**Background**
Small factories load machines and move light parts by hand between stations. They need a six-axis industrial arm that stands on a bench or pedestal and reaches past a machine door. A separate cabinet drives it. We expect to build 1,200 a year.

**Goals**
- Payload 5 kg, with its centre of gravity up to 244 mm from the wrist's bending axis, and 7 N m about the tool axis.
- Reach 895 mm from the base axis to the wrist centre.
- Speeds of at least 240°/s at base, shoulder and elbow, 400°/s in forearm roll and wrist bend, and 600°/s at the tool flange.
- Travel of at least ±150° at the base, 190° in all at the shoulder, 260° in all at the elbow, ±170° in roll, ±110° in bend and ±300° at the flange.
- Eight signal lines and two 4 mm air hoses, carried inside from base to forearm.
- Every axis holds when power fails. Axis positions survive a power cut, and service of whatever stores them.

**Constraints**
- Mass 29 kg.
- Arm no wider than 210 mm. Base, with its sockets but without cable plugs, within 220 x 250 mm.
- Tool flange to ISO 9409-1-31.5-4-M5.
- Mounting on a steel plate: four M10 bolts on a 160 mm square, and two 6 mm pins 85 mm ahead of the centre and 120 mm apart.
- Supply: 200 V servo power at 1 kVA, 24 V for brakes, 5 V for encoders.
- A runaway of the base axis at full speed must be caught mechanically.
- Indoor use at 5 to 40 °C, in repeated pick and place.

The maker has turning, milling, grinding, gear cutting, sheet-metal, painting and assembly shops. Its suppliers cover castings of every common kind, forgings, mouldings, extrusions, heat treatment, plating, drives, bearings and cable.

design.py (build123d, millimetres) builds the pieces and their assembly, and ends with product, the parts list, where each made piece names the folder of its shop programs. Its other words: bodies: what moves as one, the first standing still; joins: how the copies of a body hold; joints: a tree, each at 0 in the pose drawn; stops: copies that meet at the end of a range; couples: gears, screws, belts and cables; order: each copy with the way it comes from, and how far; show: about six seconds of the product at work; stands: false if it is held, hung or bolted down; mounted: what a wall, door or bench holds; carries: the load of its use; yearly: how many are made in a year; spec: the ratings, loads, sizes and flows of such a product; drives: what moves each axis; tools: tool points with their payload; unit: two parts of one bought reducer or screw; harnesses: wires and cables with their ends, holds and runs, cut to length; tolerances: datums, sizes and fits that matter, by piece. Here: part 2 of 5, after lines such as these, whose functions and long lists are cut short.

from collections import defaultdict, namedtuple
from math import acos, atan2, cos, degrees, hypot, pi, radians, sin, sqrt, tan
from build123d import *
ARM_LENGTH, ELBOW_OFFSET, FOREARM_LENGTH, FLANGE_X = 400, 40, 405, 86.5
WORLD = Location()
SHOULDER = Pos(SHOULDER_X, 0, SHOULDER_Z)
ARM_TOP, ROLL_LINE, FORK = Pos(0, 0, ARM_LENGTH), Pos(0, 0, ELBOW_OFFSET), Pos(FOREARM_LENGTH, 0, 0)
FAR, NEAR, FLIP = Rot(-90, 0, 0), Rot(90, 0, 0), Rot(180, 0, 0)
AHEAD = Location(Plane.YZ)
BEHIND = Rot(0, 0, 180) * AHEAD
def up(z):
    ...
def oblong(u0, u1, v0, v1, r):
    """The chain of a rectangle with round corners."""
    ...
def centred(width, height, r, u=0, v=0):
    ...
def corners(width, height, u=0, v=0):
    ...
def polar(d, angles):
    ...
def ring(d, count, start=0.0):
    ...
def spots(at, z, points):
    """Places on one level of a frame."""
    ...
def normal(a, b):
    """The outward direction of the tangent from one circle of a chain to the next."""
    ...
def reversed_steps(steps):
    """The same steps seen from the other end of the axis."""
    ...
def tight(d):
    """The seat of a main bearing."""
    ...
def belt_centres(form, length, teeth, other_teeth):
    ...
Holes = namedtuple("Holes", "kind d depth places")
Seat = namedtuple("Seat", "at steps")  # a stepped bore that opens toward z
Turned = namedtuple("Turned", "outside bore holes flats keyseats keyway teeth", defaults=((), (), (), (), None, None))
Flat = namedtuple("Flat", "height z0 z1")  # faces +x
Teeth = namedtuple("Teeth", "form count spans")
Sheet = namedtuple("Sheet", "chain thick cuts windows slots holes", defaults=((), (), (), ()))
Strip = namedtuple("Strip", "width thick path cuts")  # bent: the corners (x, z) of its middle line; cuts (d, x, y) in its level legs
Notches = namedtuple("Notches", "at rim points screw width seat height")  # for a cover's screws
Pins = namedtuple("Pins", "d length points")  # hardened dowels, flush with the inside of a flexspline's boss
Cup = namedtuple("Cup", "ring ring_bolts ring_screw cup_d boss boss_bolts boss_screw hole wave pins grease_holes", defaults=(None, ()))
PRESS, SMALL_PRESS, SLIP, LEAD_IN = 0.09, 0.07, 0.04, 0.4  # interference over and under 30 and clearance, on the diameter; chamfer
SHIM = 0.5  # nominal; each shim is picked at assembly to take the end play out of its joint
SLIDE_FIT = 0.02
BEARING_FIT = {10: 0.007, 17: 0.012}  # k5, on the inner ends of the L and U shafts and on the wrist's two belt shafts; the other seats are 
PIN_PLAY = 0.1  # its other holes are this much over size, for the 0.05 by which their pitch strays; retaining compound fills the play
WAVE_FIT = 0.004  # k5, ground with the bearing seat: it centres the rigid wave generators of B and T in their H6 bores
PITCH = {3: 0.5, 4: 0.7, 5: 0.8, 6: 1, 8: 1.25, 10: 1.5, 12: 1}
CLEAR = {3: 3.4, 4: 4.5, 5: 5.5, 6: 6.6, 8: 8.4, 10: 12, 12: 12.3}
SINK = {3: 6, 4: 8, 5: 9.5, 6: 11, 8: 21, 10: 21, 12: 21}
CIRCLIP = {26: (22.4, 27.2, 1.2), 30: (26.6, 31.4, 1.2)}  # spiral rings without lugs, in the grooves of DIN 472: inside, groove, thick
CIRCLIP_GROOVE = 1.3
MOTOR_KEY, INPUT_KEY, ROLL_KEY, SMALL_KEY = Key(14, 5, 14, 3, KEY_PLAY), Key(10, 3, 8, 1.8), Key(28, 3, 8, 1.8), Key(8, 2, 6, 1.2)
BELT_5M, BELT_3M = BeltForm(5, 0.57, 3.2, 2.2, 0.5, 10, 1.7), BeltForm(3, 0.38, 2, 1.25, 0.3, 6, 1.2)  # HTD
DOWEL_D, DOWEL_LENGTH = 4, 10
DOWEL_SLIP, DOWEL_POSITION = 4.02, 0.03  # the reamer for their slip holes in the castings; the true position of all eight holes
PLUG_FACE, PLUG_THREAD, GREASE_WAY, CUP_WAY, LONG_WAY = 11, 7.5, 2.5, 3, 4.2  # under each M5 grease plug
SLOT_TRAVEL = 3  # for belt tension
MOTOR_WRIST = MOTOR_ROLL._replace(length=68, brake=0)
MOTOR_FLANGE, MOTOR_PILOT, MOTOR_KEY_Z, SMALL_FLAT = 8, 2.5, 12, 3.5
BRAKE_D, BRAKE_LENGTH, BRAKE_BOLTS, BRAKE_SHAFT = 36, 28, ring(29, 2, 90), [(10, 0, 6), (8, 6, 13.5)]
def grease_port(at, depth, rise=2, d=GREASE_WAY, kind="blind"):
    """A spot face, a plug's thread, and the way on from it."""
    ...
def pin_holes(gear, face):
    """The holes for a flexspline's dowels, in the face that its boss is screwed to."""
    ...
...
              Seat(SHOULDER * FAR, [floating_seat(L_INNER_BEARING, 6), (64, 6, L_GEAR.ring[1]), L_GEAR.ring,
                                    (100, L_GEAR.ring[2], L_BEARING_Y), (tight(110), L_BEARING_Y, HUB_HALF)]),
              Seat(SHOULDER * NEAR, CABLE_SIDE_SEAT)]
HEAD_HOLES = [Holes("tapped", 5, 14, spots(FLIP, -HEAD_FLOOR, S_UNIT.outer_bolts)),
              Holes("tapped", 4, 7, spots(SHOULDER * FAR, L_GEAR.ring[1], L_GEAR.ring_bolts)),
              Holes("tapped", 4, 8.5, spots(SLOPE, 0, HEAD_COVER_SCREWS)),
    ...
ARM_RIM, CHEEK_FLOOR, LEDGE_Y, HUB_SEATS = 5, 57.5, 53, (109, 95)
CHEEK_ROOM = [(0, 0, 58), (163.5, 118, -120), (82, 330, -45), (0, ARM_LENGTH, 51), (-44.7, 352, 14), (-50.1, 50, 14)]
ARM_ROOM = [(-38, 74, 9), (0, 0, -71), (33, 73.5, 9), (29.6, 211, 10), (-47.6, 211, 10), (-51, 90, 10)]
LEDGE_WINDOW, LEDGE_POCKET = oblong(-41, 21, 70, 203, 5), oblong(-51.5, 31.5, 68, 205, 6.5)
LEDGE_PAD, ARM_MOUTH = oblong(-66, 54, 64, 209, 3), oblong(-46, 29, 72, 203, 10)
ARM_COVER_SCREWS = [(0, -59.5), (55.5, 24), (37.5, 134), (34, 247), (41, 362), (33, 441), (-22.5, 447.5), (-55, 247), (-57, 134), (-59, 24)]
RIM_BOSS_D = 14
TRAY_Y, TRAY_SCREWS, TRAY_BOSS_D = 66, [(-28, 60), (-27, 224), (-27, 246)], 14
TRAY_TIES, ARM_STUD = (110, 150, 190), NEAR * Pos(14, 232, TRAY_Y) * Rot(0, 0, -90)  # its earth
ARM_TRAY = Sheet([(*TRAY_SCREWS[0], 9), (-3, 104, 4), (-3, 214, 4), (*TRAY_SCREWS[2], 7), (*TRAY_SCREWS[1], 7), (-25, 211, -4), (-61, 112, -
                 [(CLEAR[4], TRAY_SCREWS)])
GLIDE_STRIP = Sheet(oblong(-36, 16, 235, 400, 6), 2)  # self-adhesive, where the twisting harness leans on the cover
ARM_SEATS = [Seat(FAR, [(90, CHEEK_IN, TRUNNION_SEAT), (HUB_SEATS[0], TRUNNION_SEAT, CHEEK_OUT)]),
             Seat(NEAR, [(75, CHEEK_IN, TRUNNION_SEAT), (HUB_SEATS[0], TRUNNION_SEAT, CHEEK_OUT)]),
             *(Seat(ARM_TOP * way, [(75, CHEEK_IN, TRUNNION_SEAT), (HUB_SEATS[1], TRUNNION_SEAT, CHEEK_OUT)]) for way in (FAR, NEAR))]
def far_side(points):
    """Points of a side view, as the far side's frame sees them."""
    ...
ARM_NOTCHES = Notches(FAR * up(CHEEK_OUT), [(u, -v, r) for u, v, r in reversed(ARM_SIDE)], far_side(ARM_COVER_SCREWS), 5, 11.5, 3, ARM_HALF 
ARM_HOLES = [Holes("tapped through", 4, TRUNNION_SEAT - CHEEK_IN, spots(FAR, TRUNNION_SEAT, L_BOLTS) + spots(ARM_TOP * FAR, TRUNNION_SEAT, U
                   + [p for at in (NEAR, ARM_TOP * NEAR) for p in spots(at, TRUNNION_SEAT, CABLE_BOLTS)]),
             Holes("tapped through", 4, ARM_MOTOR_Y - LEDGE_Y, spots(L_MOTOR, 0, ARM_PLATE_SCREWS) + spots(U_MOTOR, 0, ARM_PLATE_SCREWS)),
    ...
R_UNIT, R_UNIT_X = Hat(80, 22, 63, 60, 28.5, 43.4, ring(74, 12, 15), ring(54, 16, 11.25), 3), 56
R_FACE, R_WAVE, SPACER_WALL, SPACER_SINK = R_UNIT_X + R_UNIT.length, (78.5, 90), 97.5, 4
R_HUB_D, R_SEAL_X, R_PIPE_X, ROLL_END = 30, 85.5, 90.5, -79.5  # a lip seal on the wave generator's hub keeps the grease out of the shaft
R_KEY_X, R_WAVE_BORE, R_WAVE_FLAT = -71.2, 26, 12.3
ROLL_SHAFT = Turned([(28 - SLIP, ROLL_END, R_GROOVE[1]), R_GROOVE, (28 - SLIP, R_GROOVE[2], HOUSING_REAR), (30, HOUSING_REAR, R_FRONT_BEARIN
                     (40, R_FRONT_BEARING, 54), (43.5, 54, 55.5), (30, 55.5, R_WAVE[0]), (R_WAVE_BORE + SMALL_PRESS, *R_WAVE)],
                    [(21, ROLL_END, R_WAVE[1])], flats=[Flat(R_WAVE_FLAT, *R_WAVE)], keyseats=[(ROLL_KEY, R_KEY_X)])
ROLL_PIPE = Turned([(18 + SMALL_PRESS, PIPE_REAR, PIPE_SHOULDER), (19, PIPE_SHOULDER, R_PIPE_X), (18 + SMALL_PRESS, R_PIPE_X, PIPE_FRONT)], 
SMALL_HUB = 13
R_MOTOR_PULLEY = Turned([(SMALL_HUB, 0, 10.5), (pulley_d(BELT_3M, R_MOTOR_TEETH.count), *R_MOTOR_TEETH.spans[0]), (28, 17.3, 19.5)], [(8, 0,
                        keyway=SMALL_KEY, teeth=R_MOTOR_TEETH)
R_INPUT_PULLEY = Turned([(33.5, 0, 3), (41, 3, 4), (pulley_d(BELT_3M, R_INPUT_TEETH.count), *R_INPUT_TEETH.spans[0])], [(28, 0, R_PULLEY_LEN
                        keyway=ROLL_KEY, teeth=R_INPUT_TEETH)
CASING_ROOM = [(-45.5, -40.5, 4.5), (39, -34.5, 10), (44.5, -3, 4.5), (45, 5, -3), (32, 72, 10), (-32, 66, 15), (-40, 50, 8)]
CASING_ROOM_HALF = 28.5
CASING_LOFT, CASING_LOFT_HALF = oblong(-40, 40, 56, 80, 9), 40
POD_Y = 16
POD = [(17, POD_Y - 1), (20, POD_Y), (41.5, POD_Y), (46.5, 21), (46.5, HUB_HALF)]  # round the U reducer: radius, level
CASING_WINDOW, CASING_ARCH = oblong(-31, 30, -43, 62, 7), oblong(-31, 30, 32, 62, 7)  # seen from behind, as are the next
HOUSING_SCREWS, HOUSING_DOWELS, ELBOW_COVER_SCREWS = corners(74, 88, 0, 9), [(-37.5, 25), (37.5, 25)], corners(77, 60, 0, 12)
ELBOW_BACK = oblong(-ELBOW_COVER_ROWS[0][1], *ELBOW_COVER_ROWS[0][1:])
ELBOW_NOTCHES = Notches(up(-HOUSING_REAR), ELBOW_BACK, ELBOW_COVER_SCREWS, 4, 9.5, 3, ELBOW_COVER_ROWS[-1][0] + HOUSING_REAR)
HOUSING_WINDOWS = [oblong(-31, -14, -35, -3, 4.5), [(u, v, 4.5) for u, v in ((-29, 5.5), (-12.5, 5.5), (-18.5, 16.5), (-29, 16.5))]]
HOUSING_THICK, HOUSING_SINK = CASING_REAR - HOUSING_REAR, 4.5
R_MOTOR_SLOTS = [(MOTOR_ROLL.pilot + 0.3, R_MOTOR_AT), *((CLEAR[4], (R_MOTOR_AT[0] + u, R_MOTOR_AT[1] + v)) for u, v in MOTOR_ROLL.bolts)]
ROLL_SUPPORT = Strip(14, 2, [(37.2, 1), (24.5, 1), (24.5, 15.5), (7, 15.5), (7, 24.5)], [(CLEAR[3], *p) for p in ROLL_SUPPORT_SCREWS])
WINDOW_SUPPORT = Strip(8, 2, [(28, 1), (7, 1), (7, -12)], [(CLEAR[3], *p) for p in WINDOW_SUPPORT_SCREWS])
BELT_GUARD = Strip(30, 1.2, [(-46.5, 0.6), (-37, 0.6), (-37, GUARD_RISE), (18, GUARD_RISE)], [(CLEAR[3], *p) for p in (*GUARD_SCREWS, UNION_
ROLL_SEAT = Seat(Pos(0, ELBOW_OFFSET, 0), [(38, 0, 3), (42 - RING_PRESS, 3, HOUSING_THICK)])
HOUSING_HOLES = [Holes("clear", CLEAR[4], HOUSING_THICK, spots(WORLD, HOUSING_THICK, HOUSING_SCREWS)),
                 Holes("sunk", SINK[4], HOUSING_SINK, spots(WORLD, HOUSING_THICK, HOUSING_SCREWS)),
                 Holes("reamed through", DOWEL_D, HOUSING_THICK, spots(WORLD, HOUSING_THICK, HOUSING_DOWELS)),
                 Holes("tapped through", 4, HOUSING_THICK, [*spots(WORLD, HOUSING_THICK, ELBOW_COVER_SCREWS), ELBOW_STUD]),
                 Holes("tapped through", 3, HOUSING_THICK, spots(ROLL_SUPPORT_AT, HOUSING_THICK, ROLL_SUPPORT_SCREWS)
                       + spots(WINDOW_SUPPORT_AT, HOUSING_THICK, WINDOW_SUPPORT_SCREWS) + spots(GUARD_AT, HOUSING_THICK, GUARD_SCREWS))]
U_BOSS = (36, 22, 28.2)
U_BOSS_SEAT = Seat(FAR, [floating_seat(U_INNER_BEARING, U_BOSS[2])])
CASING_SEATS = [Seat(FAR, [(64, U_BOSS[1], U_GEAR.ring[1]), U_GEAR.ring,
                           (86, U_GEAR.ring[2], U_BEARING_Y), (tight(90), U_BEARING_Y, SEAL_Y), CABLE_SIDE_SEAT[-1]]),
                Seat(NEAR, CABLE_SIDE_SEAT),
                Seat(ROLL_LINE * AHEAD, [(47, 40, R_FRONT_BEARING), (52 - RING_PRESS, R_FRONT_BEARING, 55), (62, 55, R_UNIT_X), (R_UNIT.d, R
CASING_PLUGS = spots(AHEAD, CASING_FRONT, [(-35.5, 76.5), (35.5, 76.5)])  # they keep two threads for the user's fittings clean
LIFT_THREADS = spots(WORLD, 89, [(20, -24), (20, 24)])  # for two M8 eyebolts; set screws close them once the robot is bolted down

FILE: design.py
R_INLET, R_VENT = Pos(50, 0, 87), Pos(0, 43, 90) * FAR  # grease goes in on the casing, through the wave generator, and out on the spacer
CASING_HOLES = [Holes("tapped through", 3, U_GEAR.ring[1] - POD_Y, spots(FAR, U_GEAR.ring[1], U_GEAR.ring_bolts)),
                Holes("sunk", SINK[8], 2, [p * up(2) for p in LIFT_THREADS]),
                Holes("tapped through", 8, 11, LIFT_THREADS),
                *grease_port(R_INLET, 18), Holes("blind", GREASE_WAY, 7.5, spots(ROLL_LINE * AHEAD, 55, [(0, 29)])),
                Holes("tapped", 3, 9, spots(ROLL_LINE * AHEAD, R_UNIT_X, R_UNIT.outer_bolts)),
                Holes("tapped", 5, 7, CASING_PLUGS),
                Holes("tapped", 4, 7.5, spots(BEHIND, -CASING_REAR, HOUSING_SCREWS)),
                Holes("reamed", DOWEL_SLIP, 4, spots(BEHIND, -CASING_REAR, HOUSING_DOWELS))]

ROOT_BOLTS, ROOT_PIN, ROOT_SPIGOT, ROOT_RECESS, ROOT_BORE = corners(74, 74), [(14, 39.5)], 72, 173.5, 44
SPACER_ROOM = [(30, 100), (40.4, 104), (41.7, 152), (30, 162)]  # radius, level
SPACER_SEATS = [Seat(FLIP, reversed_steps([(82, SPACER_REAR, 82), (R_UNIT.ring_d, 82, R_FACE), (46, R_FACE, R_SEAL_X),
                                           (37, R_SEAL_X, R_SEAL_X + 4), (32, R_SEAL_X + 4, R_PIPE_X), (18, R_PIPE_X, SPACER_WALL)])),
                Seat(WORLD, [(64, SPACER_WALL, 173)])]
SPACER_HOLES = [Holes("clear", CLEAR[3], SPACER_WALL - R_FACE, spots(FLIP, -R_FACE, R_UNIT.ring_bolts)),
                Holes("sunk", SINK[3], SPACER_SINK, spots(WORLD, SPACER_WALL, R_UNIT.ring_bolts)),
                *grease_port(R_VENT, 22.5), Holes("blind", GREASE_WAY, 5.5, [Pos(0, 21.2, R_SEAL_X) * FLIP]),
                Holes("clear", CLEAR[6], SPACER_FRONT - SPACER_FLANGE, spots(WORLD, SPACER_FRONT, ROOT_BOLTS)),
                Holes("reamed", DOWEL_D, 5, spots(WORLD, SPACER_FRONT, ROOT_PIN))]

# ================================================================ B and T axes; levels count from the wrist centre
B_GEAR = Cup((60, 13.8, 18.8), ring(54, 8)[1:], 3, 43.4, (27, 24.3, 26.3), ring(19.5, 8), 4, 11, [(42, 14.3, 18.8)])
T_GEAR = Cup((50, 38, 44), ring(44, 6, 30), 3, 36, (24, 59, 61.5), ring(17, 6), 4, 6, [(34.6, 38.5, 44.5)], Pins(3, 12, ring(19, 2, 90)))
WRIST_BEARING_Y, WRIST_SEAL_Y, CHEEK_TRACK, CHEEK_SEAT, CHEEK_SINK, SMALL_RECESS = 21, 28, 29, 40, 3.2, 1
CROSS_BEARINGS, CROSS_CLIP, CROSS_SEAL = (24, 31), 38, 42
B_BEARINGS, B_CLIP, B_SEAL = (31.5, 36.5), 41.5, 43
T_INPUT_BEARINGS, T_CLIP, FLANGE_BEARING, FLANGE_SEAL = (24, 29), 34, 64, 74
CHEEK_PORT = spots(WORLD, FORK_OUT, polar(39.5, [52.5]))  # grease goes in at one cheek, and vents at the other
CHEEK_BOLTS, NOSE_COVER_SCREWS = polar(63, (30, 75, 130, 165, -165, -130, -75, -30)), polar(64, (-104, 0, 104))
CHEEK_HOLES = [Holes("clear", CLEAR[3], FORK_OUT - CHEEK_SEAT, spots(WORLD, FORK_OUT, CHEEK_BOLTS)),
               Holes("sunk", SINK[3], CHEEK_SINK, spots(WORLD, FORK_OUT, CHEEK_BOLTS)),
               Holes("tapped through", 4, FORK_OUT - CHEEK_SEAT, spots(WORLD, FORK_OUT, NOSE_COVER_SCREWS)),
               Holes("clear", GREASE_WAY, FORK_OUT - WRIST_BEARING_Y, CHEEK_PORT), Holes("tapped", 5, PLUG_THREAD, CHEEK_PORT)]
CHEEK_FLANGE = [(56 - SLIP, CHEEK_TRACK, CHEEK_SEAT), (71, CHEEK_SEAT, FORK_OUT)]


def cheek_bore(d, shoulder, clip):
    return [(d, shoulder, clip), (CIRCLIP[d][1], clip, clip + CIRCLIP_GROOVE), (d, clip + CIRCLIP_GROOVE, FORK_OUT)]


B_WALL = (B_GEAR.hole, B_GEAR.boss[2], B_BEARINGS[0] - 0.5)
B_HOUSING = Turned([(50 - SLIDE_FIT, WRIST_BEARING_Y, WRIST_SEAL_Y), (54, WRIST_SEAL_Y, CHEEK_TRACK), *CHEEK_FLANGE],
                   [*cup_seat(B_GEAR, 45, WRIST_BEARING_Y, SMALL_RECESS), B_WALL, (22, B_WALL[2], B_BEARINGS[0]), *cheek_bore(26, B_BEARINGS[0], B_CLIP)],
                   [*CHEEK_HOLES, Holes("tapped through", B_GEAR.boss_screw, B_BEARINGS[0] - B_WALL[1], spots(FLIP, -B_WALL[1], B_GEAR.boss_bolts))])
CROSS_HOUSING = Turned([(45 - SLIDE_FIT, WRIST_BEARING_Y, WRIST_SEAL_Y + SHIM), (49, WRIST_SEAL_Y + SHIM, CHEEK_TRACK), *CHEEK_FLANGE],
                       [(25, WRIST_BEARING_Y, CROSS_BEARINGS[0]), *cheek_bore(30, CROSS_BEARINGS[0], CROSS_CLIP)], CHEEK_HOLES)
WRIST_SHIM = Sheet([(0, 0, 24.75)], SHIM, [(45.3, [(0, 0)])])
WRIST_PULLEY_Y, PULLEY_SEAT, WRIST_KEY_Y, WRIST_BELT_Y, BRAKE_BELT_Y = 55.5, 46.7, 50.3, 47.7, 38.8
PULLEY_END, WRIST_KEYSEAT = (8 - SLIP, PULLEY_SEAT, 54.2), [(SMALL_KEY, WRIST_KEY_Y)]
MITRE_END, MITRE_FLAT = (8 - SLIP, 9, 24.3), Flat(SMALL_FLAT, 9, 19)
B_WAVE_END, T_WAVE_END = (14.5, B_GEAR.wave[0][2]), (T_GEAR.wave[0][1], 44.3)
B_TRACK, CROSS_TRACK = (20, B_CLIP, PULLEY_SEAT), (20, CROSS_CLIP, PULLEY_SEAT)  # for the seals
B_WAVE_SEAT, B_JOURNAL = (8 + WAVE_FIT, *B_WAVE_END), (17 + BEARING_FIT[17], 31.8, B_CLIP)
T_WAVE_SEAT, T_JOURNAL = (8 + WAVE_FIT, *T_WAVE_END), (17, MITRE_END[2], T_CLIP)
B_SHAFT = Turned([B_WAVE_SEAT, (10, B_WAVE_END[1], B_JOURNAL[1]), B_JOURNAL, B_TRACK, PULLEY_END],
                 holes=[Holes("tapped", 3, 6, [FLIP * up(-B_WAVE_END[0])]), Holes("tapped", 3, 6, [up(PULLEY_END[2])])],
                 flats=[Flat(SMALL_FLAT, *B_WAVE_END)], keyseats=WRIST_KEYSEAT)
CROSS_SHAFT = Turned([MITRE_END, (17 + BEARING_FIT[17], MITRE_END[2], CROSS_CLIP), CROSS_TRACK, PULLEY_END],
                     holes=[Holes("tapped", 3, 6, [up(PULLEY_END[2])])], flats=[MITRE_FLAT], keyseats=WRIST_KEYSEAT)
T_SHAFT = Turned([MITRE_END, T_JOURNAL, (19.5, T_CLIP, T_WAVE_END[0]), T_WAVE_SEAT],
                 holes=[Holes("tapped", 3, 6, [up(T_WAVE_END[1])])], flats=[MITRE_FLAT, Flat(SMALL_FLAT, *T_WAVE_END)])
MITRE_MODULE, MITRE_TEETH, MITRE_FACE, MITRE_HUB, MITRE_SCREW_Z = 1, 20, 4.2, (16, 11, 20), 16
GEAR_COLLAR = Turned([(19.5, 20, 24)], [(8.2, 20, 24)])  # its length sets the backlash
NOSE_BOLTS = ring(58, 6, 30)
HOLDER_BACK, HOLDER_GAP = HOLDER_X - 1, 0.15  # the holder centres on the bearing's outer ring, and clamps it before it meets the housing
T_HOUSING_END = HOLDER_BACK - HOLDER_GAP
T_HOUSING = Turned([(NOSE_D, NOSE_X, T_HOUSING_END)], [(50, NOSE_X, 54), (47, 54, FLANGE_BEARING), (51, FLANGE_BEARING, T_HOUSING_END)],
                   [Holes("clear", CLEAR[3], T_HOUSING_END - NOSE_X, spots(WORLD, T_HOUSING_END, NOSE_BOLTS))])
BEARING_HOLDER = Turned([(NOSE_D + 1, HOLDER_BACK, NOSE_END)], [(51 + SLIP, HOLDER_BACK, HOLDER_X), (47, HOLDER_X, FLANGE_SEAL), (50, FLANGE_SEAL, NOSE_END)],
                        [Holes("clear", CLEAR[3], NOSE_END - HOLDER_BACK, spots(WORLD, NOSE_END, NOSE_BOLTS)),
                         Holes("sunk", SINK[3], CHEEK_SINK, spots(WORLD, NOSE_END, NOSE_BOLTS))])
# Disc and flange both centre in the bearing's inner ring, and are screwed face to face; a picked shim nips the ring by 0.01.
# The six screws hold 34 N m by friction, and two dowels in the flange clock disc and boss.
FLANGE_BACK = 66.5
DISC_BACK, DISC_SHOULDER, DISC_WEB = T_GEAR.boss[2] - SMALL_RECESS, FLANGE_BEARING - SHIM, FLANGE_BACK - T_GEAR.boss[2]
CLAMP_DISC = Turned([(43.5, DISC_BACK, DISC_SHOULDER), (40, DISC_SHOULDER, FLANGE_BACK)],
                    [(T_GEAR.boss[0], DISC_BACK, T_GEAR.boss[2]), (8, T_GEAR.boss[2], FLANGE_BACK)],
                    [Holes("clear", CLEAR[T_GEAR.boss_screw], DISC_WEB, spots(WORLD, FLANGE_BACK, T_GEAR.boss_bolts)),
                     Holes("reamed through", T_GEAR.pins.d + PIN_PLAY, DISC_WEB, spots(WORLD, FLANGE_BACK, T_GEAR.pins.points))])
FLANGE_SHIM = Sheet([(0, 0, 21.75)], SHIM, [(40.2, [(0, 0)])])
FLANGE_FLOOR = 78.5
TOOL_SPIGOT, TOOL_BORE = (40, 79, FLANGE_X), (20, FLANGE_FLOOR, FLANGE_X)  # both ground; a tool engages by 5 at most, short of the wheel's run-out
TOOL_PIN = Holes("reamed", 5, 7, spots(WORLD, FLANGE_X, polar(31.5, [90])))
TOOL_FLANGE = Turned([(40, FLANGE_BACK, HOLDER_X), (43, HOLDER_X, TOOL_SPIGOT[1]), TOOL_SPIGOT], [TOOL_BORE],  # ISO 9409-1-31.5-4-M5
                     [Holes("tapped", 5, 9, spots(WORLD, FLANGE_X, ring(31.5, 4, 45))), TOOL_PIN,
                      Holes("tapped through", 5, FLANGE_FLOOR - FLANGE_BACK, [up(FLANGE_FLOOR)]),
                      Holes("tapped", T_GEAR.boss_screw, 7.6, spots(FLIP, -FLANGE_BACK, T_GEAR.boss_bolts)), pin_holes(T_GEAR, FLANGE_BACK)])
WRIST_SEATS = [Seat(FAR, [(24, 0, 12.5), (45, 12.5, B_GEAR.ring[1]), B_GEAR.ring, (61, B_GEAR.ring[2], WRIST_BEARING_Y),
                          (tight(65), WRIST_BEARING_Y, WRIST_SEAL_Y), (66, WRIST_SEAL_Y, WRIST_HALF)]),
               Seat(NEAR, [(24, 0, 19), (53, 19, WRIST_BEARING_Y), (tight(58), WRIST_BEARING_Y, WRIST_SEAL_Y), (66, WRIST_SEAL_Y, WRIST_HALF)]),
               Seat(AHEAD, [(23, 2, T_INPUT_BEARINGS[0]), (26, T_INPUT_BEARINGS[0], 37.2), (38, 37.2, T_GEAR.ring[1]), (50, T_GEAR.ring[1], NOSE_X)])]
WRIST_GROOVE = (CIRCLIP[26][1], T_CLIP, T_CLIP + CIRCLIP_GROOVE)
MITRE_INLET, T_VENT = Pos(4, 0, 36), Pos(33, -9, 29)  # T is greased through the middle of the flange
WRIST_HOLES = [Holes("tapped", 3, 6.5, spots(FAR, B_GEAR.ring[1], B_GEAR.ring_bolts)),
               Holes("tapped", 3, 7, spots(AHEAD, T_GEAR.ring[1], T_GEAR.ring_bolts)),
               Holes("tapped", 3, 7, spots(AHEAD, NOSE_X, NOSE_BOLTS)),
               *grease_port(MITRE_INLET, 25.5), *grease_port(T_VENT, 15, 4), Holes("blind", GREASE_WAY, 6.5, spots(AHEAD, 37.2, [(-9, 14)]))]

WRIST_SPAN, WASHER_SINK = (1.6, WRIST_PULLEY_Y - PULLEY_SEAT), (12.5, 0, 1)
WRIST_TEETH, B_INPUT_TEETH = Teeth(BELT_3M, 20, [WRIST_SPAN]), Teeth(BELT_3M, 19, [WRIST_SPAN])


def small_pulley(teeth):
    d = pulley_d(teeth.form, teeth.count)
    return Turned([(round(d + 3.5), 0, WRIST_SPAN[0]), (d, *WRIST_SPAN)], [WASHER_SINK, (8, WASHER_SINK[2], WRIST_SPAN[1])], keyway=SMALL_KEY, teeth=teeth)


B_INPUT_PULLEY = small_pulley(B_INPUT_TEETH)
WRIST_PULLEY, WRIST_PULLEY_D = small_pulley(WRIST_TEETH), pulley_d(BELT_3M, WRIST_TEETH.count)
TWIN_SPANS = [(3, 10), (12.5, 19.5)]
TWIN_PULLEY = Turned([(SMALL_HUB, 0, 3), (WRIST_PULLEY_D, *TWIN_SPANS[0]), (22, 10, 12.5), (WRIST_PULLEY_D, *TWIN_SPANS[1])], [(8, 0, 19.5)],
                     keyway=SMALL_KEY, teeth=WRIST_TEETH._replace(spans=TWIN_SPANS))
WRIST_MOTOR_Y, WRIST_MOTOR_Z, B_BELT, T_BELT, BRAKE_BELT = 32, 20.5, 300, 285, 150
BRAKE_X = -belt_centres(BELT_3M, BRAKE_BELT, WRIST_TEETH.count, WRIST_TEETH.count)
B_MOTOR_X, T_MOTOR_X = (FOREARM_LENGTH - sqrt(belt_centres(BELT_3M, belt, WRIST_TEETH.count, teeth.count) ** 2 - WRIST_MOTOR_Z**2)
                        for belt, teeth in ((B_BELT, B_INPUT_TEETH), (T_BELT, WRIST_TEETH)))
B_MOTOR = Pos(B_MOTOR_X, WRIST_MOTOR_Y, WRIST_MOTOR_Z) * FAR
T_MOTOR = FLIP * Pos(T_MOTOR_X, WRIST_MOTOR_Y, WRIST_MOTOR_Z) * FAR
WRIST_PLATE_SCREWS = corners(98, 22, -22)
WRIST_PLATE = Sheet(oblong(-77.5, 33.5, -20.5, 20.5, 5), 3, [(MOTOR_WRIST.pilot + 0.3, [(0, 0)]), (CLEAR[4], MOTOR_WRIST.bolts)],
                    slots=[(CLEAR[3], 0, WRIST_PLATE_SCREWS + [(BRAKE_X + u, v) for u, v in BRAKE_BOLTS]), (12, 0, [(BRAKE_X, 0)])])
PLATE_POCKET, PLATE_LEDGE = oblong(-80, 35.5, -22.2, 21.5, 5.5), (oblong(-110, -66, -28, 17.5, 3), 10)
FORE_MOUTHS = [oblong(194, 310, -41.5, 41.5, 5), oblong(260, 317.5, -41.5, 2, 5)]
FORE_ROOMS = [(oblong(181.5, 215, -41, 41, 6), 29), (oblong(236, 304, -47, 47, 8), 37), ([(290, -38, 8), (316, -38, 8), (322, -18, 12), (322, 18, 12), (316, 38, 8), (290, 38, 8)], 22)]
CHEEK_HOLLOW = [(300, -30, 9), (360, -28, 7), (404, 0, -40), (360, 28, 7), (300, 30, 9)]
FORE_COVER_SCREWS = [(u, v * s) for u, v in ((189, 28), (246, 46.3), (313, 46.2)) for s in (-1, 1)]
FORE_NOTCHES = Notches(FAR * up(FORK_OUT), FORE_SIDE, FORE_COVER_SCREWS + [(FOREARM_LENGTH + u, v) for u, v in NOSE_COVER_SCREWS], 4, 9.5, 4.5, FORE_COVER_TOP - FORK_OUT)
OUTLET_Z, AIR_OUTLETS, USER_OUTLET = 51, [(205, -11), (205, 11)], (227, -12)  # on shallow spot faces, which take a socket spanner
ROOT_SUPPORT_AT, TIE_SUPPORT_SCREWS = BEHIND * up(-ROOT_RECESS) * Rot(0, 0, -90), [(26.5, -3.5), (26.5, 3.5)]
TIE_SUPPORT = Strip(14, 2, [(30.5, 1), (7, 1), (7, -12)], [(CLEAR[3], *p) for p in TIE_SUPPORT_SCREWS])
FORE_STUD = NEAR * Pos(204, -22, WRIST_MOTOR_Y + 1) * Rot(0, 0, 90)  # its earth
FORE_SEATS = [*(Seat(FORK * way, [(56, FORK_IN, CHEEK_SEAT), (71.5, CHEEK_SEAT, FORK_OUT)]) for way in (FAR, NEAR)),
              Seat(BEHIND, reversed_steps([(ROOT_SPIGOT, SPACER_FRONT, ROOT_RECESS), (ROOT_BORE, ROOT_RECESS, 194)]))]
FORE_HOLES = [Holes("tapped through", 3, CHEEK_SEAT - FORK_IN, spots(FORK * FAR, CHEEK_SEAT, CHEEK_BOLTS) + spots(FORK * NEAR, CHEEK_SEAT, CHEEK_BOLTS)),
              Holes("tapped", 3, 5.5, spots(B_MOTOR, 0, WRIST_PLATE_SCREWS) + spots(T_MOTOR, 0, WRIST_PLATE_SCREWS)),
              Holes("tapped", 4, 6.6, spots(FAR, FORK_OUT, FORE_COVER_SCREWS) + spots(NEAR, FORK_OUT, FORE_COVER_SCREWS)),
              Holes("tapped", 6, 12.6, spots(BEHIND, -SPACER_FRONT, ROOT_BOLTS)),
              Holes("reamed", DOWEL_D, 6, [p * FLIP for p in spots(AHEAD, SPACER_FRONT, ROOT_PIN)]),
              Holes("tapped", 3, 5, spots(ROOT_SUPPORT_AT, 0, TIE_SUPPORT_SCREWS)),
              Holes("sunk", 14, 1, [FORE_STUD * up(1)]),
              Holes("tapped", 4, 7, [FORE_STUD]),
              Holes("sunk", SINK[12], 2, spots(WORLD, OUTLET_Z + 2, [*AIR_OUTLETS, USER_OUTLET])),
              Holes("tapped through", 12, 9.5, spots(WORLD, OUTLET_Z, [*AIR_OUTLETS, USER_OUTLET]))]


# ================================================================ sketches
def outline(chain, inset=0.0):
    """The face inside a chain."""
    discs = [(u, v, r - inset) for u, v, r in chain]
    if len(discs) == 1:
        return Pos(*discs[0][:2]) * Face(Wire.make_circle(discs[0][2]))
    normals = [normal(a, b) for a, b in zip(discs, discs[1:] + discs[:1])]

    def rim(k, angle):
        u, v, r = discs[k % len(discs)]
        return u + r * cos(angle), v + r * sin(angle)

    edges = []
    for k, leave in enumerate(normals):
        arrive = normals[k - 1]
        swept = (leave - arrive) % (2 * pi) - (2 * pi if discs[k][2] < 0 else 0)
        edges.append(Edge.make_three_point_arc(rim(k, arrive), rim(k, arrive + swept / 2), rim(k, leave)))
        edges.append(Edge.make_line(rim(k, leave), rim(k + 1, leave)))
    return Face(Wire(edges))


def softened(chain, inset, least=3):
    """The same chain, with each square corner eased so that it keeps a radius at this inset."""
    middle = sum(u for u, _, _ in chain) / len(chain)
    ease = [max(inset + least - r, 0) if r > 0 else 0 for _, _, r in chain]
    return [(u + (e if u < middle else -e), v - (e if v > 0 else -e), r + e) for (u, v, r), e in zip(chain, ease)]


def slot_chain(width, angle, u, v, travel=SLOT_TRAVEL):
    return [(u + du, v + dv, width / 2) for du, dv in ring(travel, 2, angle)]


def side(y):
    """A link's side view at y."""
    return Plane.XZ.offset(-y)


def half_section(points):
    """A face through (radius, level) points, to revolve about z."""
    return Face(Wire.make_polygon([(r, 0, z) for r, z in points]))


def closed(rows):
    """The half section of a solid whose flank runs through rows."""
    return half_section([(0, rows[0][1]), *rows, (0, rows[-1][1])])


def flank(steps):
    return [(d / 2, z) for d, z0, z1 in steps for z in (z0, z1)]


def turned_points(outside, bore=()):
    """The half section of a turned piece, anticlockwise, with a lead-in on every outer corner."""
    z0, z1 = outside[0][1], outside[-1][2]
    solid_end = [(0, z0, bore[0][1] if bore else z1)] if not bore or bore[0][1] > z0 else []
    points = flank(outside) + flank([*solid_end, *bore])[::-1]
    eased = []
    for before, corner, after in zip(points[-1:] + points, points, points[1:] + points[:1]):
        back, on = Vector(before) - Vector(corner), Vector(after) - Vector(corner)
        shortest = min(back.length, on.length)
        if corner[0] and shortest > 0.9 and on.cross(back).Z > 0:
            size = LEAD_IN if shortest > 1.4 else LEAD_IN / 2
            eased += [tuple(Vector(corner) + way.normalized() * size)[:2] for way in (back, on)]
        else:
            eased.append(corner)
    return eased


def lead_ins(steps):
    """The steps of a seat that have room for a chamfer at their mouth."""
    return [step for step, wider in zip(steps, [*steps[1:], None]) if not wider or (wider[0] - step[0]) / 2 + min(step[2] - step[1], 5) > 6]


def gear_face(teeth):
    """Involute teeth of 20 degrees, one on +x."""
    pitch, pressure = S_MODULE * teeth / 2, radians(20)
    base, root, tip = pitch * cos(pressure), pitch - 1.25 * S_MODULE, pitch + S_MODULE

    def point(r, tooth, hand):
        roll = acos(min(base / r, 1))
        half = (pi * S_MODULE / 2 - BACKLASH) / (2 * pitch) + tan(pressure) - pressure - tan(roll) + roll
        return Vector(r, 0).rotate(Axis.Z, 360 * tooth / teeth + hand * degrees(half))

    edges = []
    for k in range(teeth):
        edges += [Edge.make_three_point_arc(*(point(r, k, -1) for r in (root, pitch, tip))), Edge.make_line(point(tip, k, -1), point(tip, k, 1)),
                  Edge.make_three_point_arc(*(point(r, k, 1) for r in (tip, pitch, root))), Edge.make_line(point(root, k, 1), point(root, k + 1, -1))]
    return Face(Wire(edges))


# ================================================================ features
def rod(d, z0, z1, at=WORLD, mode=Mode.ADD):
    extrude(at * up(z0) * Face(Wire.make_circle(d / 2)), z1 - z0, mode=mode)


def prism(chain, z0, z1, at=WORLD, inset=0.0, taper=0.0, mode=Mode.ADD):
    extrude(at * up(z0) * outline(chain, inset), z1 - z0, taper=taper, mode=mode)


def hexagon(flats, z0, z1, mode=Mode.ADD):
    extrude(up(z0) * Face(Wire.make_polygon(ring(flats / cos(pi / 6), 6))), z1 - z0, mode=mode)


def block(x0, x1, width, z0, z1, at=WORLD, mode=Mode.ADD):
    with Locations(at * Pos(x0, 0, z0)):
        Box(x1 - x0, width, z1 - z0, align=(Align.MIN, Align.CENTER, Align.MIN), mode=mode)


def sink(d, depth, places):
    with Locations(*places):
        Cylinder(d / 2, depth, align=(Align.CENTER, Align.CENTER, Align.MAX), mode=Mode.SUBTRACT)


def pilot_hole(holes):
    """Diameter and depth of the drilling that goes before a tap or reamer."""
    if holes.kind.startswith("tapped"):
        return holes.d - PITCH[holes.d], holes.depth + 3 * PITCH[holes.d]
    return round(holes.d - 0.2, 1), holes.depth + 1


def drill(*patterns):
    for holes in patterns:
        sink(holes.d, holes.depth, holes.places)
        if holes.kind in ("tapped", "reamed"):
            sink(*pilot_hole(holes), holes.places)


def bore(*seats):
    for at, steps in seats:
        rows = []
        for d, z0, z1 in steps:
            mouth = [(d / 2, z1 - LEAD_IN), (d / 2 + LEAD_IN, z1)] if (d, z0, z1) in lead_ins(steps) else [(d / 2, z1)]
            rows += [(d / 2, z0), *mouth]
        revolve(at * closed(rows), Axis(at), mode=Mode.SUBTRACT)


def key_chain(key, z):
    return slot_chain(key.width, 90, 0, z, key.length - key.width)


def keyway_top(key):
    return key.shaft / 2 - key.sunk + key.width + 0.2


def keyway(key, z0, z1):
    block(0, keyway_top(key), key.width + key.play, z0, z1, mode=Mode.SUBTRACT)


def tooth_chain(teeth):
    """A pulley's outline from its gap on +x: round roots, and round tips that run out in the turned rim."""
    form, rim = teeth.form, pulley_d(teeth.form, teeth.count) / 2
    root = form.groove / 2
    aside = root + 1.1 * form.tip
    along = sqrt((rim - 0.85 * form.tip) ** 2 - aside**2)
    gap = [(along, -aside, form.tip), (rim - form.depth + root, 0, -root), (along, aside, form.tip)]
    return [(u * c - v * s, u * s + v * c, r) for c, s in ring(2, teeth.count) for u, v, r in gap]


def slab(chain, half, edge=0.0, inset=0.0):
    """A side outline drawn out to both sides of the parting, with draft and rounded edges."""
    with BuildPart() as body:
        extrude(side(0) * outline(chain, inset), half, taper=DRAFT)
        if edge:
            fillet(body.faces().sort_by(Axis.Y)[0].edges(), edge)
        mirror(about=Plane.XZ)
    return body.part


def crowned(chain, crown, stock=0.0):
    """A side outline lofted through a crown; stock is what the casting has more on its face."""
    with BuildPart() as body:
        loft([side(y + stock * y / crown[-1][0]) * outline(softened(chain, inset), inset) for y, inset in crown])
    return body.part


def barrel(radius, half, edge):
    """A hub about y, drafted from the parting."""
    end = radius - half * tan(radians(DRAFT))
    with BuildPart() as hub:
        revolve(FAR * closed([(end, -half), (radius, 0), (end, half)]), Axis.Y)
        fillet([e for e in hub.edges().filter_by(GeomType.CIRCLE) if abs(e.arc_center.Y) > 1], edge)
    return hub.part


def blend(builder, solid, radius):
    """Adds a solid, with a fillet where it meets what is there."""
    add(solid)
    fillet(builder.edges(Select.NEW), radius)


def circles_at(builder, z):
    return [e for e in builder.edges().filter_by(GeomType.CIRCLE) if abs(e.arc_center.Z - z) < 0.1]


def innermost(builder, z):
    return min(circles_at(builder, z), key=lambda e: e.radius)


def turned(sizes):
    """A turned piece with its flats, keyseats, keyway, teeth and holes."""
    with BuildPart() as piece:
        revolve(half_section(turned_points(sizes.outside, sizes.bore)), Axis.Z)
        for flat in sizes.flats:
            block(flat.height, 2 * flat.height, 2 * flat.height, flat.z0, flat.z1, mode=Mode.SUBTRACT)
        for key, z in sizes.keyseats:
            prism(key_chain(key, z), key.shaft / 2 - key.sunk, key.shaft / 2, AHEAD, mode=Mode.SUBTRACT)
        if sizes.keyway:
            keyway(sizes.keyway, *min(sizes.bore)[1:])
        for z0, z1 in sizes.teeth.spans if sizes.teeth else ():
            gaps = Face(Wire.make_circle(max(sizes.outside)[0]), [outline(tooth_chain(sizes.teeth)).outer_wire()])
            extrude(up(z0) * gaps, z1 - z0, mode=Mode.SUBTRACT)
        drill(*sizes.holes)
    return piece.part


def cut_outs(sizes):
    """The chains that are cut out of a sheet."""
    return [*([(u, v, d / 2)] for d, points in sizes.cuts for u, v in points),
            *(slot_chain(width, angle, u, v) for width, angle, points in sizes.slots for u, v in points), *sizes.windows]


def sheet(sizes):
    """A flat piece with its cut-outs and tapped holes."""
    with BuildPart() as piece:
        prism(sizes.chain, 0, sizes.thick)
        extrude([outline(chain) for chain in cut_outs(sizes)], sizes.thick, mode=Mode.SUBTRACT)
        drill(*sizes.holes)
    return piece.part


def strip(sizes):
    """A strip bent at an inside radius of its thickness."""
    with BuildPart() as piece:
        with BuildLine(Plane.XZ) as middle:
            FilletPolyline(*sizes.path, radius=1.5 * sizes.thick)
        with BuildSketch(Plane.YZ.offset(sizes.path[0][0])):
            with Locations((0, sizes.path[0][1])):
                Rectangle(sizes.width, sizes.thick)
        sweep(path=middle.wire())
        top = max(z for _, z in sizes.path) + sizes.thick
        for d, x, y in sizes.cuts:
            sink(d, top, [Pos(x, y, top)])
    return piece.part


# ================================================================ base
def base_skin(stock=0.0):
    with BuildPart() as skin:
        revolve(closed([(FOOT, -stock), (FOOT, FOOT_HEIGHT), *DRUM]), Axis.Z)
        fillet(circles_at(skin, DRUM[1][1]) + circles_at(skin, DRUM[2][1]), DRUM_SHOULDER)
        fillet(innermost(skin, FOOT_HEIGHT), FOOT_BLEND)
        prism(centred(FOOT, FOOT, FOOT_CORNER), -stock, BASE_TOP, taper=DRAFT, mode=Mode.INTERSECT)
        with BuildPart() as box:
            prism(BOX_SIDE, -stock, BOX_TOP, taper=DRAFT)
            fillet(box.faces().sort_by(Axis.Z)[-1].edges(), BOX_EDGE)
            prism(STOP_BOSS, BOX_TOP - 1, STOP_BOSS_TOP, taper=DRAFT)
            fillet(box.edges(Select.NEW) + box.faces().sort_by(Axis.Z)[-1].edges(), STOP_BOSS_EDGE)
            split(bisect_by=Plane.YZ.offset(BOX_X - 4 * stock))
        for pad in FOOT_PADS:
            prism(pad, -stock, PAD_HEIGHT, taper=DRAFT)
        rod(SPIGOT_D, DRUM[-1][1], BASE_TOP)
    return skin.part

def base_room():
    with BuildPart() as room:
        revolve(closed(BASE_ROOM), Axis.Z)
        prism(BOX_ROOM, BASE_ROOM[0][1], BASE_ROOM[-1][1], taper=DRAFT)
        prism(BASE_MOUTH, 0, BASE_ROOM[0][1])
        prism(MOTOR_NOTCH, 0, BASE_ROOM[0][1])
        prism(PANEL_WINDOW, 90, -BOX_X, BEHIND)
        prism(STOP_PAD, STOP_PAD_Z, DECK_UNDER, mode=Mode.SUBTRACT)
    return room.part


def make_base():
    with BuildPart() as base:
        add(base_skin())
        add(base_room(), mode=Mode.SUBTRACT)
        prism(BASE_MOUTH, 0, MOUTH_DEPTH, inset=-MOUTH_LEDGE, mode=Mode.SUBTRACT)
        prism(CASE_SEAT, BASE_ROOM[-1][1], DECK_UNDER, mode=Mode.SUBTRACT)
        bore(BASE_SEAT, STOP_SEAT)
        drill(*BASE_HOLES)
    return base.part


def make_gear_case():
    with BuildPart() as case:
        prism(CASE_SIDE, CASE_Z, DECK_UNDER)
        prism(CASE_ROOM, CASE_FLOOR, DECK_UNDER, mode=Mode.SUBTRACT)
        bore(*CASE_SEATS)
        drill(*CASE_HOLES)
    return case.part


def make_motor_mount():
    with BuildPart() as mount:
        prism(MOUNT_SIDE, 0, MOUNT_THICK)
        rod(MOUNT_SPIGOT[0], MOUNT_THICK, MOUNT_THICK + MOUNT_SPIGOT[1])
        chamfer(mount.edges().sort_by(Axis.Z)[-1], LEAD_IN)
        bore(MOUNT_SEAT)
        prism(MOUNT_DRAIN, 0, MOUNT_DRAIN_DEPTH, mode=Mode.SUBTRACT)
        drill(*MOUNT_HOLES)
    return mount.part


def spur_gear(sizes, teeth, face):
    with BuildPart() as gear:
        add(turned(sizes))
        with BuildSketch(Plane.XY.offset(face[0])):
            Circle(S_MODULE * teeth)
            add(gear_face(teeth), mode=Mode.SUBTRACT)
        extrude(amount=face[1] - face[0], mode=Mode.SUBTRACT)
    return gear.part


def make_s_gear():
    return spur_gear(S_GEAR, S_GEAR_TEETH, S_GEAR_FACE)


def make_s_pinion():
    return spur_gear(S_PINION, S_PINION_TEETH, S_PINION_FACE)


def make_battery_board():
    with BuildPart() as board:
        with BuildSketch():
            Rectangle(*BOARD[:2])
            with Locations(*BOARD_HOLES):
                Circle(1.6, mode=Mode.SUBTRACT)
        extrude(amount=BOARD[2])
    return board.part


def make_s_collar():
    return turned(S_COLLAR)


def make_s_sleeve():
    return turned(S_SLEEVE)


def make_s_pipe():
    return turned(S_PIPE)


def make_s_shim():
    return sheet(S_SHIM)


def make_stop_post():
    with BuildPart() as post:
        add(turned(STOP_POST))
        fillet(innermost(post, STOP_NECK[1]), STOP_ROOT)
    return post.part


def make_bottom_cover():
    return sheet(BOTTOM_COVER)


def make_panel():
    return sheet(PANEL)


def make_panel_gasket():
    return sheet(PANEL_GASKET)


def make_battery_plate():
    return sheet(BATTERY_PLATE)


def make_battery_gasket():
    return sheet(BATTERY_GASKET)


def make_battery_holder():
    return strip(BATTERY_HOLDER)


def make_base_support():
    return strip(BASE_SUPPORT)


# ================================================================ head
def head_skin():
    with BuildPart() as skin:
        revolve(closed(SKIRT), Axis.Z)
        fillet(circles_at(skin, SKIRT[1][1]), SKIRT_EDGE)
        blend(skin, slab(NECK, NECK_HALF, NECK_EDGE), NECK_BLEND)
        blend(skin, SHOULDER * barrel(HUB_R, HUB_HALF, 1.5), CAST_BLEND)
        blend(skin, slab(HEAD_LUG, HEAD_LUG_HALF, 3), CAST_BLEND / 2)
    return skin.part


def head_room():
    with BuildPart() as room:
        add(slab(NECK_ROOM, NECK_ROOM_HALF, 4))
        rod(2 * HUB_R - 6, HUB_ROOM[4][1], HUB_HALF, SHOULDER * FAR, Mode.SUBTRACT)
        rod(2 * HUB_R - 18, -HUB_HALF, HUB_HALF, SHOULDER * FAR, Mode.SUBTRACT)
        revolve(SHOULDER * FAR * closed(HUB_ROOM), Axis(SHOULDER * FAR))
        revolve(closed(SKIRT_ROOM), Axis.Z)
        rod(*HEAD_POST_SPAN, HEAD_POST, Mode.SUBTRACT)
        rod(*HEAD_STUD_BOSS, HEAD_STUD, Mode.SUBTRACT)
        rod(*INLET_RIB, up(S_INLET_Z) * FAR, Mode.SUBTRACT)
    return room.part


def make_head():
    with BuildPart() as head:
        add(head_skin())
        add(head_room(), mode=Mode.SUBTRACT)
        prism(HEAD_WINDOW, -10, 3, SLOPE, mode=Mode.SUBTRACT)
        prism(SLOPE_FACE, 0, 5, SLOPE, mode=Mode.SUBTRACT)
        sink(DOG_D, DOG_TOP - SKIRT[0][1], spots(WORLD, DOG_TOP, DOG_HOLLOWS))
        bore(*HEAD_SEATS)
        drill(*HEAD_HOLES)
    return head.part


def make_head_cover():
    return sheet(HEAD_COVER)


def make_head_gasket():
    return sheet(HEAD_GASKET)


# ================================================================ lower arm
def arm_skin(stock=0.0):
    with BuildPart() as skin:
        add(crowned(ARM_SIDE, ARM_CROWN, stock))
        mirror(about=Plane.XZ)
        for lug in ARM_LUGS:
            loft([side(CHEEK_IN - 3) * outline(lug), side(CHEEK_OUT - 2) * outline(lug, 0.6)])
    return skin.part


def scoop(wall=0.0, mode=Mode.ADD):
    revolve(SCOOP_AT * closed([(r + wall, level) for r, level in SCOOP]), Axis(SCOOP_AT), mode=mode)


def arm_gaps():
    with BuildPart() as upper:
        add(slab(UPPER_GAP, CHEEK_OUT))
        prism(CROTCH, -ARM_HALF, ARM_HALF, AHEAD, mode=Mode.INTERSECT)
    return [slab(LOWER_GAP, CHEEK_IN, GAP_EDGE), upper.part]


def arm_room(stock=0.0):
    """A tray under each cover, and the motors' room between them."""
    with BuildPart() as room:
        loft([side(CHEEK_FLOOR) * outline(CHEEK_ROOM, ARM_RIM + 0.4), side(CHEEK_OUT + stock) * outline(CHEEK_ROOM, ARM_RIM)])
        for at, d in zip((WORLD, ARM_TOP), HUB_SEATS):
            rod(d, CHEEK_FLOOR, TRUNNION_SEAT + 2, at * FAR, Mode.SUBTRACT)
        sink(RIM_BOSS_D, ARM_HALF - CHEEK_FLOOR, spots(FAR, ARM_HALF, far_side(ARM_COVER_SCREWS)))
        mirror(about=Plane.XZ)
        prism(LEDGE_PAD, -ARM_MOTOR_Y - 2, -CHEEK_FLOOR, NEAR, mode=Mode.SUBTRACT)
        prism(LEDGE_WINDOW, -CHEEK_OUT, 0, NEAR)
        prism(ARM_MOUTH, 0, CHEEK_FLOOR, NEAR)
        with BuildPart():
            add(slab(ARM_ROOM, LEDGE_Y, 3))
            prism(CROTCH, -ARM_HALF, ARM_HALF, AHEAD, -ARM_RIM, mode=Mode.SUBTRACT)
            scoop(ARM_RIM, Mode.SUBTRACT)
        for at in (*spots(NEAR, 0, TRAY_SCREWS), ARM_STUD * up(-TRAY_Y)):
            rod(TRAY_BOSS_D, CHEEK_FLOOR, TRAY_Y, at, Mode.SUBTRACT)
    return room.part


def make_lower_arm():
    with BuildPart() as arm:
        add(arm_skin())
        add(arm_gaps(), mode=Mode.SUBTRACT)
        scoop(mode=Mode.SUBTRACT)
        add(arm_room(), mode=Mode.SUBTRACT)
        prism(LEDGE_POCKET, -CHEEK_OUT, -ARM_MOTOR_Y, NEAR, mode=Mode.SUBTRACT)
        bore(*ARM_SEATS)
        drill(*ARM_HOLES)
    return arm.part


def cover(skin, room, notches):
    """A thin shell with a notch for each screw, open toward the nearest edge."""
    rim, r = outline(notches.rim).outer_wire(), notches.width / 2
    places = []
    for u, v in notches.points:
        edge = rim.closest_points(Vertex(u, v, 0))[0]
        places.append(notches.at * Pos(u, v) * Rot(0, 0, degrees(atan2(edge.Y - v, edge.X - u))))
    notch = [(0, 0, r), (notches.width, 0, r)]
    with BuildPart() as shell:
        add(skin)
        with BuildPart(mode=Mode.SUBTRACT):
            add(room)
            for at in places:
                prism(notch, -1, notches.height, at, -COVER_WALL, -NOTCH_DRAFT, Mode.SUBTRACT)
        for at in places:
            prism(notch, notches.seat, notches.height, at, taper=-NOTCH_DRAFT, mode=Mode.SUBTRACT)
        sink(CLEAR[notches.screw], notches.seat, spots(notches.at, notches.seat, notches.points))
    return shell.part


def arm_cover_skin():
    with BuildPart() as skin:
        add(crowned(ARM_SIDE, ARM_COVER_CROWN))
        for z, r in ARM_COVER_DOMES:
            revolve(up(z) * FAR * closed([(r, ARM_HALF), (r - DOME_FLANK, ARM_HALF + DOME_RISE)]), Axis(up(z) * FAR))
    return skin.part


def make_belt_cover():
    return cover(arm_cover_skin(), crowned(ARM_SIDE, ARM_COVER_ROOM), ARM_NOTCHES)


def make_cable_cover():
    with BuildPart() as other_hand:
        add(make_belt_cover())
        mirror(about=Plane.XZ, mode=Mode.REPLACE)
    return other_hand.part


def make_l_housing():
    return turned(L_HOUSING)


def make_u_housing():
    return turned(U_HOUSING)


def make_cable_housing():
    return turned(CABLE_HOUSING)


def make_l_shaft():
    return turned(L_SHAFT)


def make_u_shaft():
    return turned(U_SHAFT)


def make_l_motor_pulley():
    return turned(L_MOTOR_PULLEY)


def make_u_input_pulley():
    return turned(U_INPUT_PULLEY)


def make_arm_input_pulley():
    return turned(ARM_INPUT_PULLEY)


def make_motor_collar():
    return sheet(MOTOR_COLLAR)


def make_input_collar():
    return sheet(INPUT_COLLAR)


def make_arm_plate():
    return sheet(ARM_PLATE)


def make_arm_tray():
    return sheet(ARM_TRAY)


def make_glide_strip():
    return sheet(GLIDE_STRIP)


def make_arm_shim():
    return sheet(ARM_SHIM)


# ================================================================ elbow
def casing_skin(stock=0.0):
    with BuildPart() as skin:
        add(slab(CASING_SIDE, CASING_HALF, CASING_EDGE))
        split(bisect_by=Plane.YZ.offset(CASING_REAR - stock))
        split(bisect_by=Plane.YZ.offset(CASING_FRONT + stock), keep=Keep.BOTTOM)
        add(barrel(CASING_HUB_R, HUB_HALF, 1))
        for pad in CASING_PADS:
            blend(skin, slab(pad, CASING_PAD_HALF, 2), CAST_BLEND / 2)
        blend(skin, slab(CHIN_RIB, CHIN_RIB_HALF, 1), 1)
    return skin.part


def casing_room():
    with BuildPart() as room:
        add(slab(CASING_ROOM, CASING_ROOM_HALF, 3))
        add(slab(CASING_LOFT, CASING_LOFT_HALF, 5))
        revolve(FAR * closed(POD), Axis.Y, mode=Mode.SUBTRACT)
        for window, depth in ((CASING_WINDOW, 9), (CASING_ARCH, 18)):
            prism(window, -CASING_REAR - depth, -CASING_REAR, BEHIND)
    return room.part


def make_elbow_casing():
    with BuildPart() as casing:
        add(casing_skin())
        add(casing_room(), mode=Mode.SUBTRACT)
        bore(*CASING_SEATS)
        rod(*U_BOSS, FAR)
        bore(U_BOSS_SEAT)
        drill(*CASING_HOLES)
    return casing.part


def make_roll_housing():
    with BuildPart() as housing:
        prism(ELBOW_BACK, 0, HOUSING_THICK)
        for window in [*HOUSING_WINDOWS, *(slot_chain(width, 90, *at) for width, at in R_MOTOR_SLOTS)]:
            prism(window, 0, HOUSING_THICK, mode=Mode.SUBTRACT)
        bore(ROLL_SEAT)
        drill(*HOUSING_HOLES)
    return housing.part


def elbow_dome(rows):
    with BuildPart() as dome:
        loft([up(level) * outline(oblong(-half, half, low, high, corner)) for level, half, low, high, corner in rows])
    return dome.part


def make_elbow_cover():
    return cover(elbow_dome(ELBOW_COVER_ROWS), elbow_dome(ELBOW_COVER_ROOM), ELBOW_NOTCHES)


def spacer_skin(rear=SPACER_REAR, front=SPACER_FRONT):
    with BuildPart() as skin:
        prism([(u, v, SPACER_CORNER) for u, v in ring((SPACER_FLATS - 2 * SPACER_CORNER) / cos(pi / 8), 8, 22.5)], -SPACER_FLANGE, -SPACER_BAND, FLIP, taper=DRAFT)
        prism([(0, 0, SPACER_BAND_D / 2)], -SPACER_BAND, -rear, FLIP, taper=DRAFT)
        prism(centred(ROOT_SQUARE, ROOT_SQUARE, ROOT_CORNER), SPACER_FLANGE, front, taper=DRAFT)
    return skin.part


def make_spacer():
    with BuildPart() as spacer:
        add(spacer_skin())
        rod(ROOT_SPIGOT - SLIP, SPACER_FRONT, SPACER_SEATS[1].steps[0][2])
        chamfer(spacer.edges().sort_by(Axis.Z)[-1], LEAD_IN)
        revolve(closed(SPACER_ROOM), Axis.Z, mode=Mode.SUBTRACT)
        bore(*SPACER_SEATS)
        drill(*SPACER_HOLES)
    return spacer.part


def make_roll_shaft():
    return turned(ROLL_SHAFT)


def make_roll_pipe():
    return turned(ROLL_PIPE)


def make_r_motor_pulley():
    return turned(R_MOTOR_PULLEY)


def make_r_input_pulley():
    return turned(R_INPUT_PULLEY)


def make_roll_support():
    return strip(ROLL_SUPPORT)


def make_window_support():
    return strip(WINDOW_SUPPORT)


def make_belt_guard():
    return strip(BELT_GUARD)


def make_tie_support():
    return strip(TIE_SUPPORT)


# ================================================================ forearm and wrist
def forearm_skin(stock=0.0):
    with BuildPart() as skin:
        add(crowned(FORE_SIDE, FORE_CROWN, stock))
        mirror(about=Plane.XZ)
        add(slab(centred(64, ROOT_SQUARE + 1, 12, FORE_ROOT - 2), FORK_OUT - 0.5, ROOT_CORNER - 1))
        split(bisect_by=Plane.YZ.offset(SPACER_FRONT - 2 * stock))
    return skin.part


def fork_gap():
    return slab(FORK_GAP, FORK_IN, 4)


def forearm_room(stock=0.0):
    with BuildPart() as room:
        for mouth in FORE_MOUTHS:
            prism(mouth, -FORK_OUT - stock, FORK_OUT + stock, NEAR)
        for chain, half in FORE_ROOMS:
            add(slab(chain, half, 4))
        for way in (FAR, NEAR):
            prism(CHEEK_HOLLOW, FORK_IN + 5, FORK_OUT + stock, way, taper=-2 * DRAFT)
        for motor in (B_MOTOR, T_MOTOR):
            prism(PLATE_LEDGE[0], -PLATE_LEDGE[1], 2, motor, mode=Mode.SUBTRACT)
    return room.part

def make_forearm():
    with BuildPart() as forearm:
        add(forearm_skin())
        add(fork_gap(), mode=Mode.SUBTRACT)
        add(forearm_room(), mode=Mode.SUBTRACT)
        for motor in (B_MOTOR, T_MOTOR):
            prism(PLATE_POCKET, 0, FORK_OUT - WRIST_MOTOR_Y, motor, mode=Mode.SUBTRACT)
        bore(*FORE_SEATS)
        drill(*FORE_HOLES)
    return forearm.part


def stepped_crown(crown):
    """The forearm cover steps in ahead of the motors."""
    (rear, front), top, end = FORE_COVER_STEP, crown[-1][0], FOREARM_LENGTH + 60
    drop = FORE_COVER_TOP - FORE_COVER_LOW
    with BuildPart() as body:
        add(crowned(FORE_SIDE, crown))
        with BuildSketch():
            Polygon((2 * rear - front, top + drop), (front, top - drop), (end, top - drop), (end, top + drop), align=None)
        extrude(amount=ROOT_SQUARE, both=True, mode=Mode.SUBTRACT)
    return body.part


def make_forearm_cover():
    return cover(stepped_crown(FORE_COVER_CROWN), stepped_crown(FORE_COVER_ROOM), FORE_NOTCHES)


def wrist_skin(stock=0.0):
    with BuildPart() as skin:
        add(barrel(WRIST_R, WRIST_HALF + stock, 0.4))
        rod(NOSE_D, 0, NOSE_X + stock, AHEAD)
    return skin.part


def make_wrist_body():
    with BuildPart() as wrist:
        add(wrist_skin())
        bore(*WRIST_SEATS)
        rod(*WRIST_GROOVE, AHEAD, Mode.SUBTRACT)
        drill(*WRIST_HOLES)
    return wrist.part


def make_b_housing():
    return turned(B_HOUSING)


def make_cross_housing():
    return turned(CROSS_HOUSING)


def make_t_housing():
    return turned(T_HOUSING)


def make_bearing_holder():
    return turned(BEARING_HOLDER)


def make_tool_flange():
    return turned(TOOL_FLANGE)


def make_b_shaft():
    return turned(B_SHAFT)


def make_cross_shaft():
    return turned(CROSS_SHAFT)


def make_t_shaft():
    return turned(T_SHAFT)


def make_gear_collar():
    return turned(GEAR_COLLAR)


def make_b_input_pulley():
    return turned(B_INPUT_PULLEY)


def make_wrist_pulley():
    return turned(WRIST_PULLEY)


def make_twin_pulley():
    return turned(TWIN_PULLEY)


def make_wrist_plate():
    return sheet(WRIST_PLATE)


def make_clamp_disc():
    return turned(CLAMP_DISC)


def make_wrist_shim():
    return sheet(WRIST_SHIM)


def make_flange_shim():
    return sheet(FLANGE_SHIM)


# ================================================================ bought units
CUP_WALL, DIAPHRAGM, TOOTH_GAP, HAT_BRIM = 0.6, 0.5, 0.1, 3


def make_hat_cup(unit):
    """Flexspline, with the outer ring of the crossed roller bearing."""
    r, rim = unit.cup_d / 2, (unit.d - SLIP) / 2
    with BuildPart() as cup:
        revolve(half_section([(r - CUP_WALL, 0), (rim, 0), (rim, unit.outer), (unit.race / 2, unit.outer), (unit.race / 2, 1), (r, 1),
                              (r, unit.length - 0.5), (r - CUP_WALL, unit.length - 0.5)]), Axis.Z)
        sink(CLEAR[unit.screw], unit.outer, spots(WORLD, unit.outer, unit.outer_bolts))
    return cup.part


def hat_threads(unit):
    return Holes("tapped through", unit.screw, 2 * unit.screw + 1, spots(WORLD, unit.outer + 0.5, unit.ring_bolts))


def make_hat_ring(unit):
    """Circular spline, with the inner ring of the crossed roller bearing."""
    joint = unit.outer + 0.5
    with BuildPart() as rigid:
        revolve(half_section(turned_points([(unit.race - TOOTH_GAP, HAT_BRIM, joint), (unit.ring_d - SLIP, joint, unit.length)],
                                           [(unit.cup_d + 3, HAT_BRIM, joint), (unit.cup_d + 2 * TOOTH_GAP, joint, unit.length)])), Axis.Z)
        sink(CLEAR[unit.screw], unit.length - joint, spots(WORLD, unit.length, unit.ring_bolts))
        drill(hat_threads(unit))
    return rigid.part


def wave_d(unit):
    return unit.cup_d - 2 * (CUP_WALL + TOOTH_GAP)


def make_s_wave_generator():
    (z0, z1), (web0, web1) = S_WAVE, S_WAVE_WEB
    return turned(Turned([(wave_d(S_UNIT), z0, z1)], [(55, z0, web0), (S_HOLLOW, web0, web1), (55, web1, z1)],
                         [Holes("clear", CLEAR[3], web1 - web0, spots(WORLD, web1, S_STACK_BOLTS)),
                          Holes("clear", S_DOWEL[0] + 0.1, web1 - web0, spots(WORLD, web1, S_DOWEL_AT))]))


def make_flatted_wave_generator(steps, d, flat):
    """A wave generator that is driven by a flat."""
    with BuildPart() as cam:
        add(turned(Turned(steps)))
        with BuildPart(mode=Mode.SUBTRACT):
            rod(d, steps[0][1], steps[-1][2])
            block(flat + SLIP / 2, d, d, steps[0][1], steps[-1][2], mode=Mode.SUBTRACT)
    return cam.part


def make_r_wave_generator():
    return make_flatted_wave_generator([(wave_d(R_UNIT), R_WAVE[0], R_FACE), (R_HUB_D, R_FACE, R_WAVE[1])], R_WAVE_BORE, R_WAVE_FLAT)


def make_keyed_wave_generator(gear):
    d, mouth, back = gear.wave[0][0], gear.ring[1] + 1, gear.ring[2]
    with BuildPart() as cam:
        rod(d, mouth, back - 0.5)
        rod(d - 2 * WAVE_RIM, mouth, back, mode=Mode.SUBTRACT)
        add(turned(Turned(gear.wave, [(INPUT_KEY.shaft + SLIP / 2, gear.wave[0][1], gear.wave[-1][2])], keyway=INPUT_KEY)))
    return cam.part
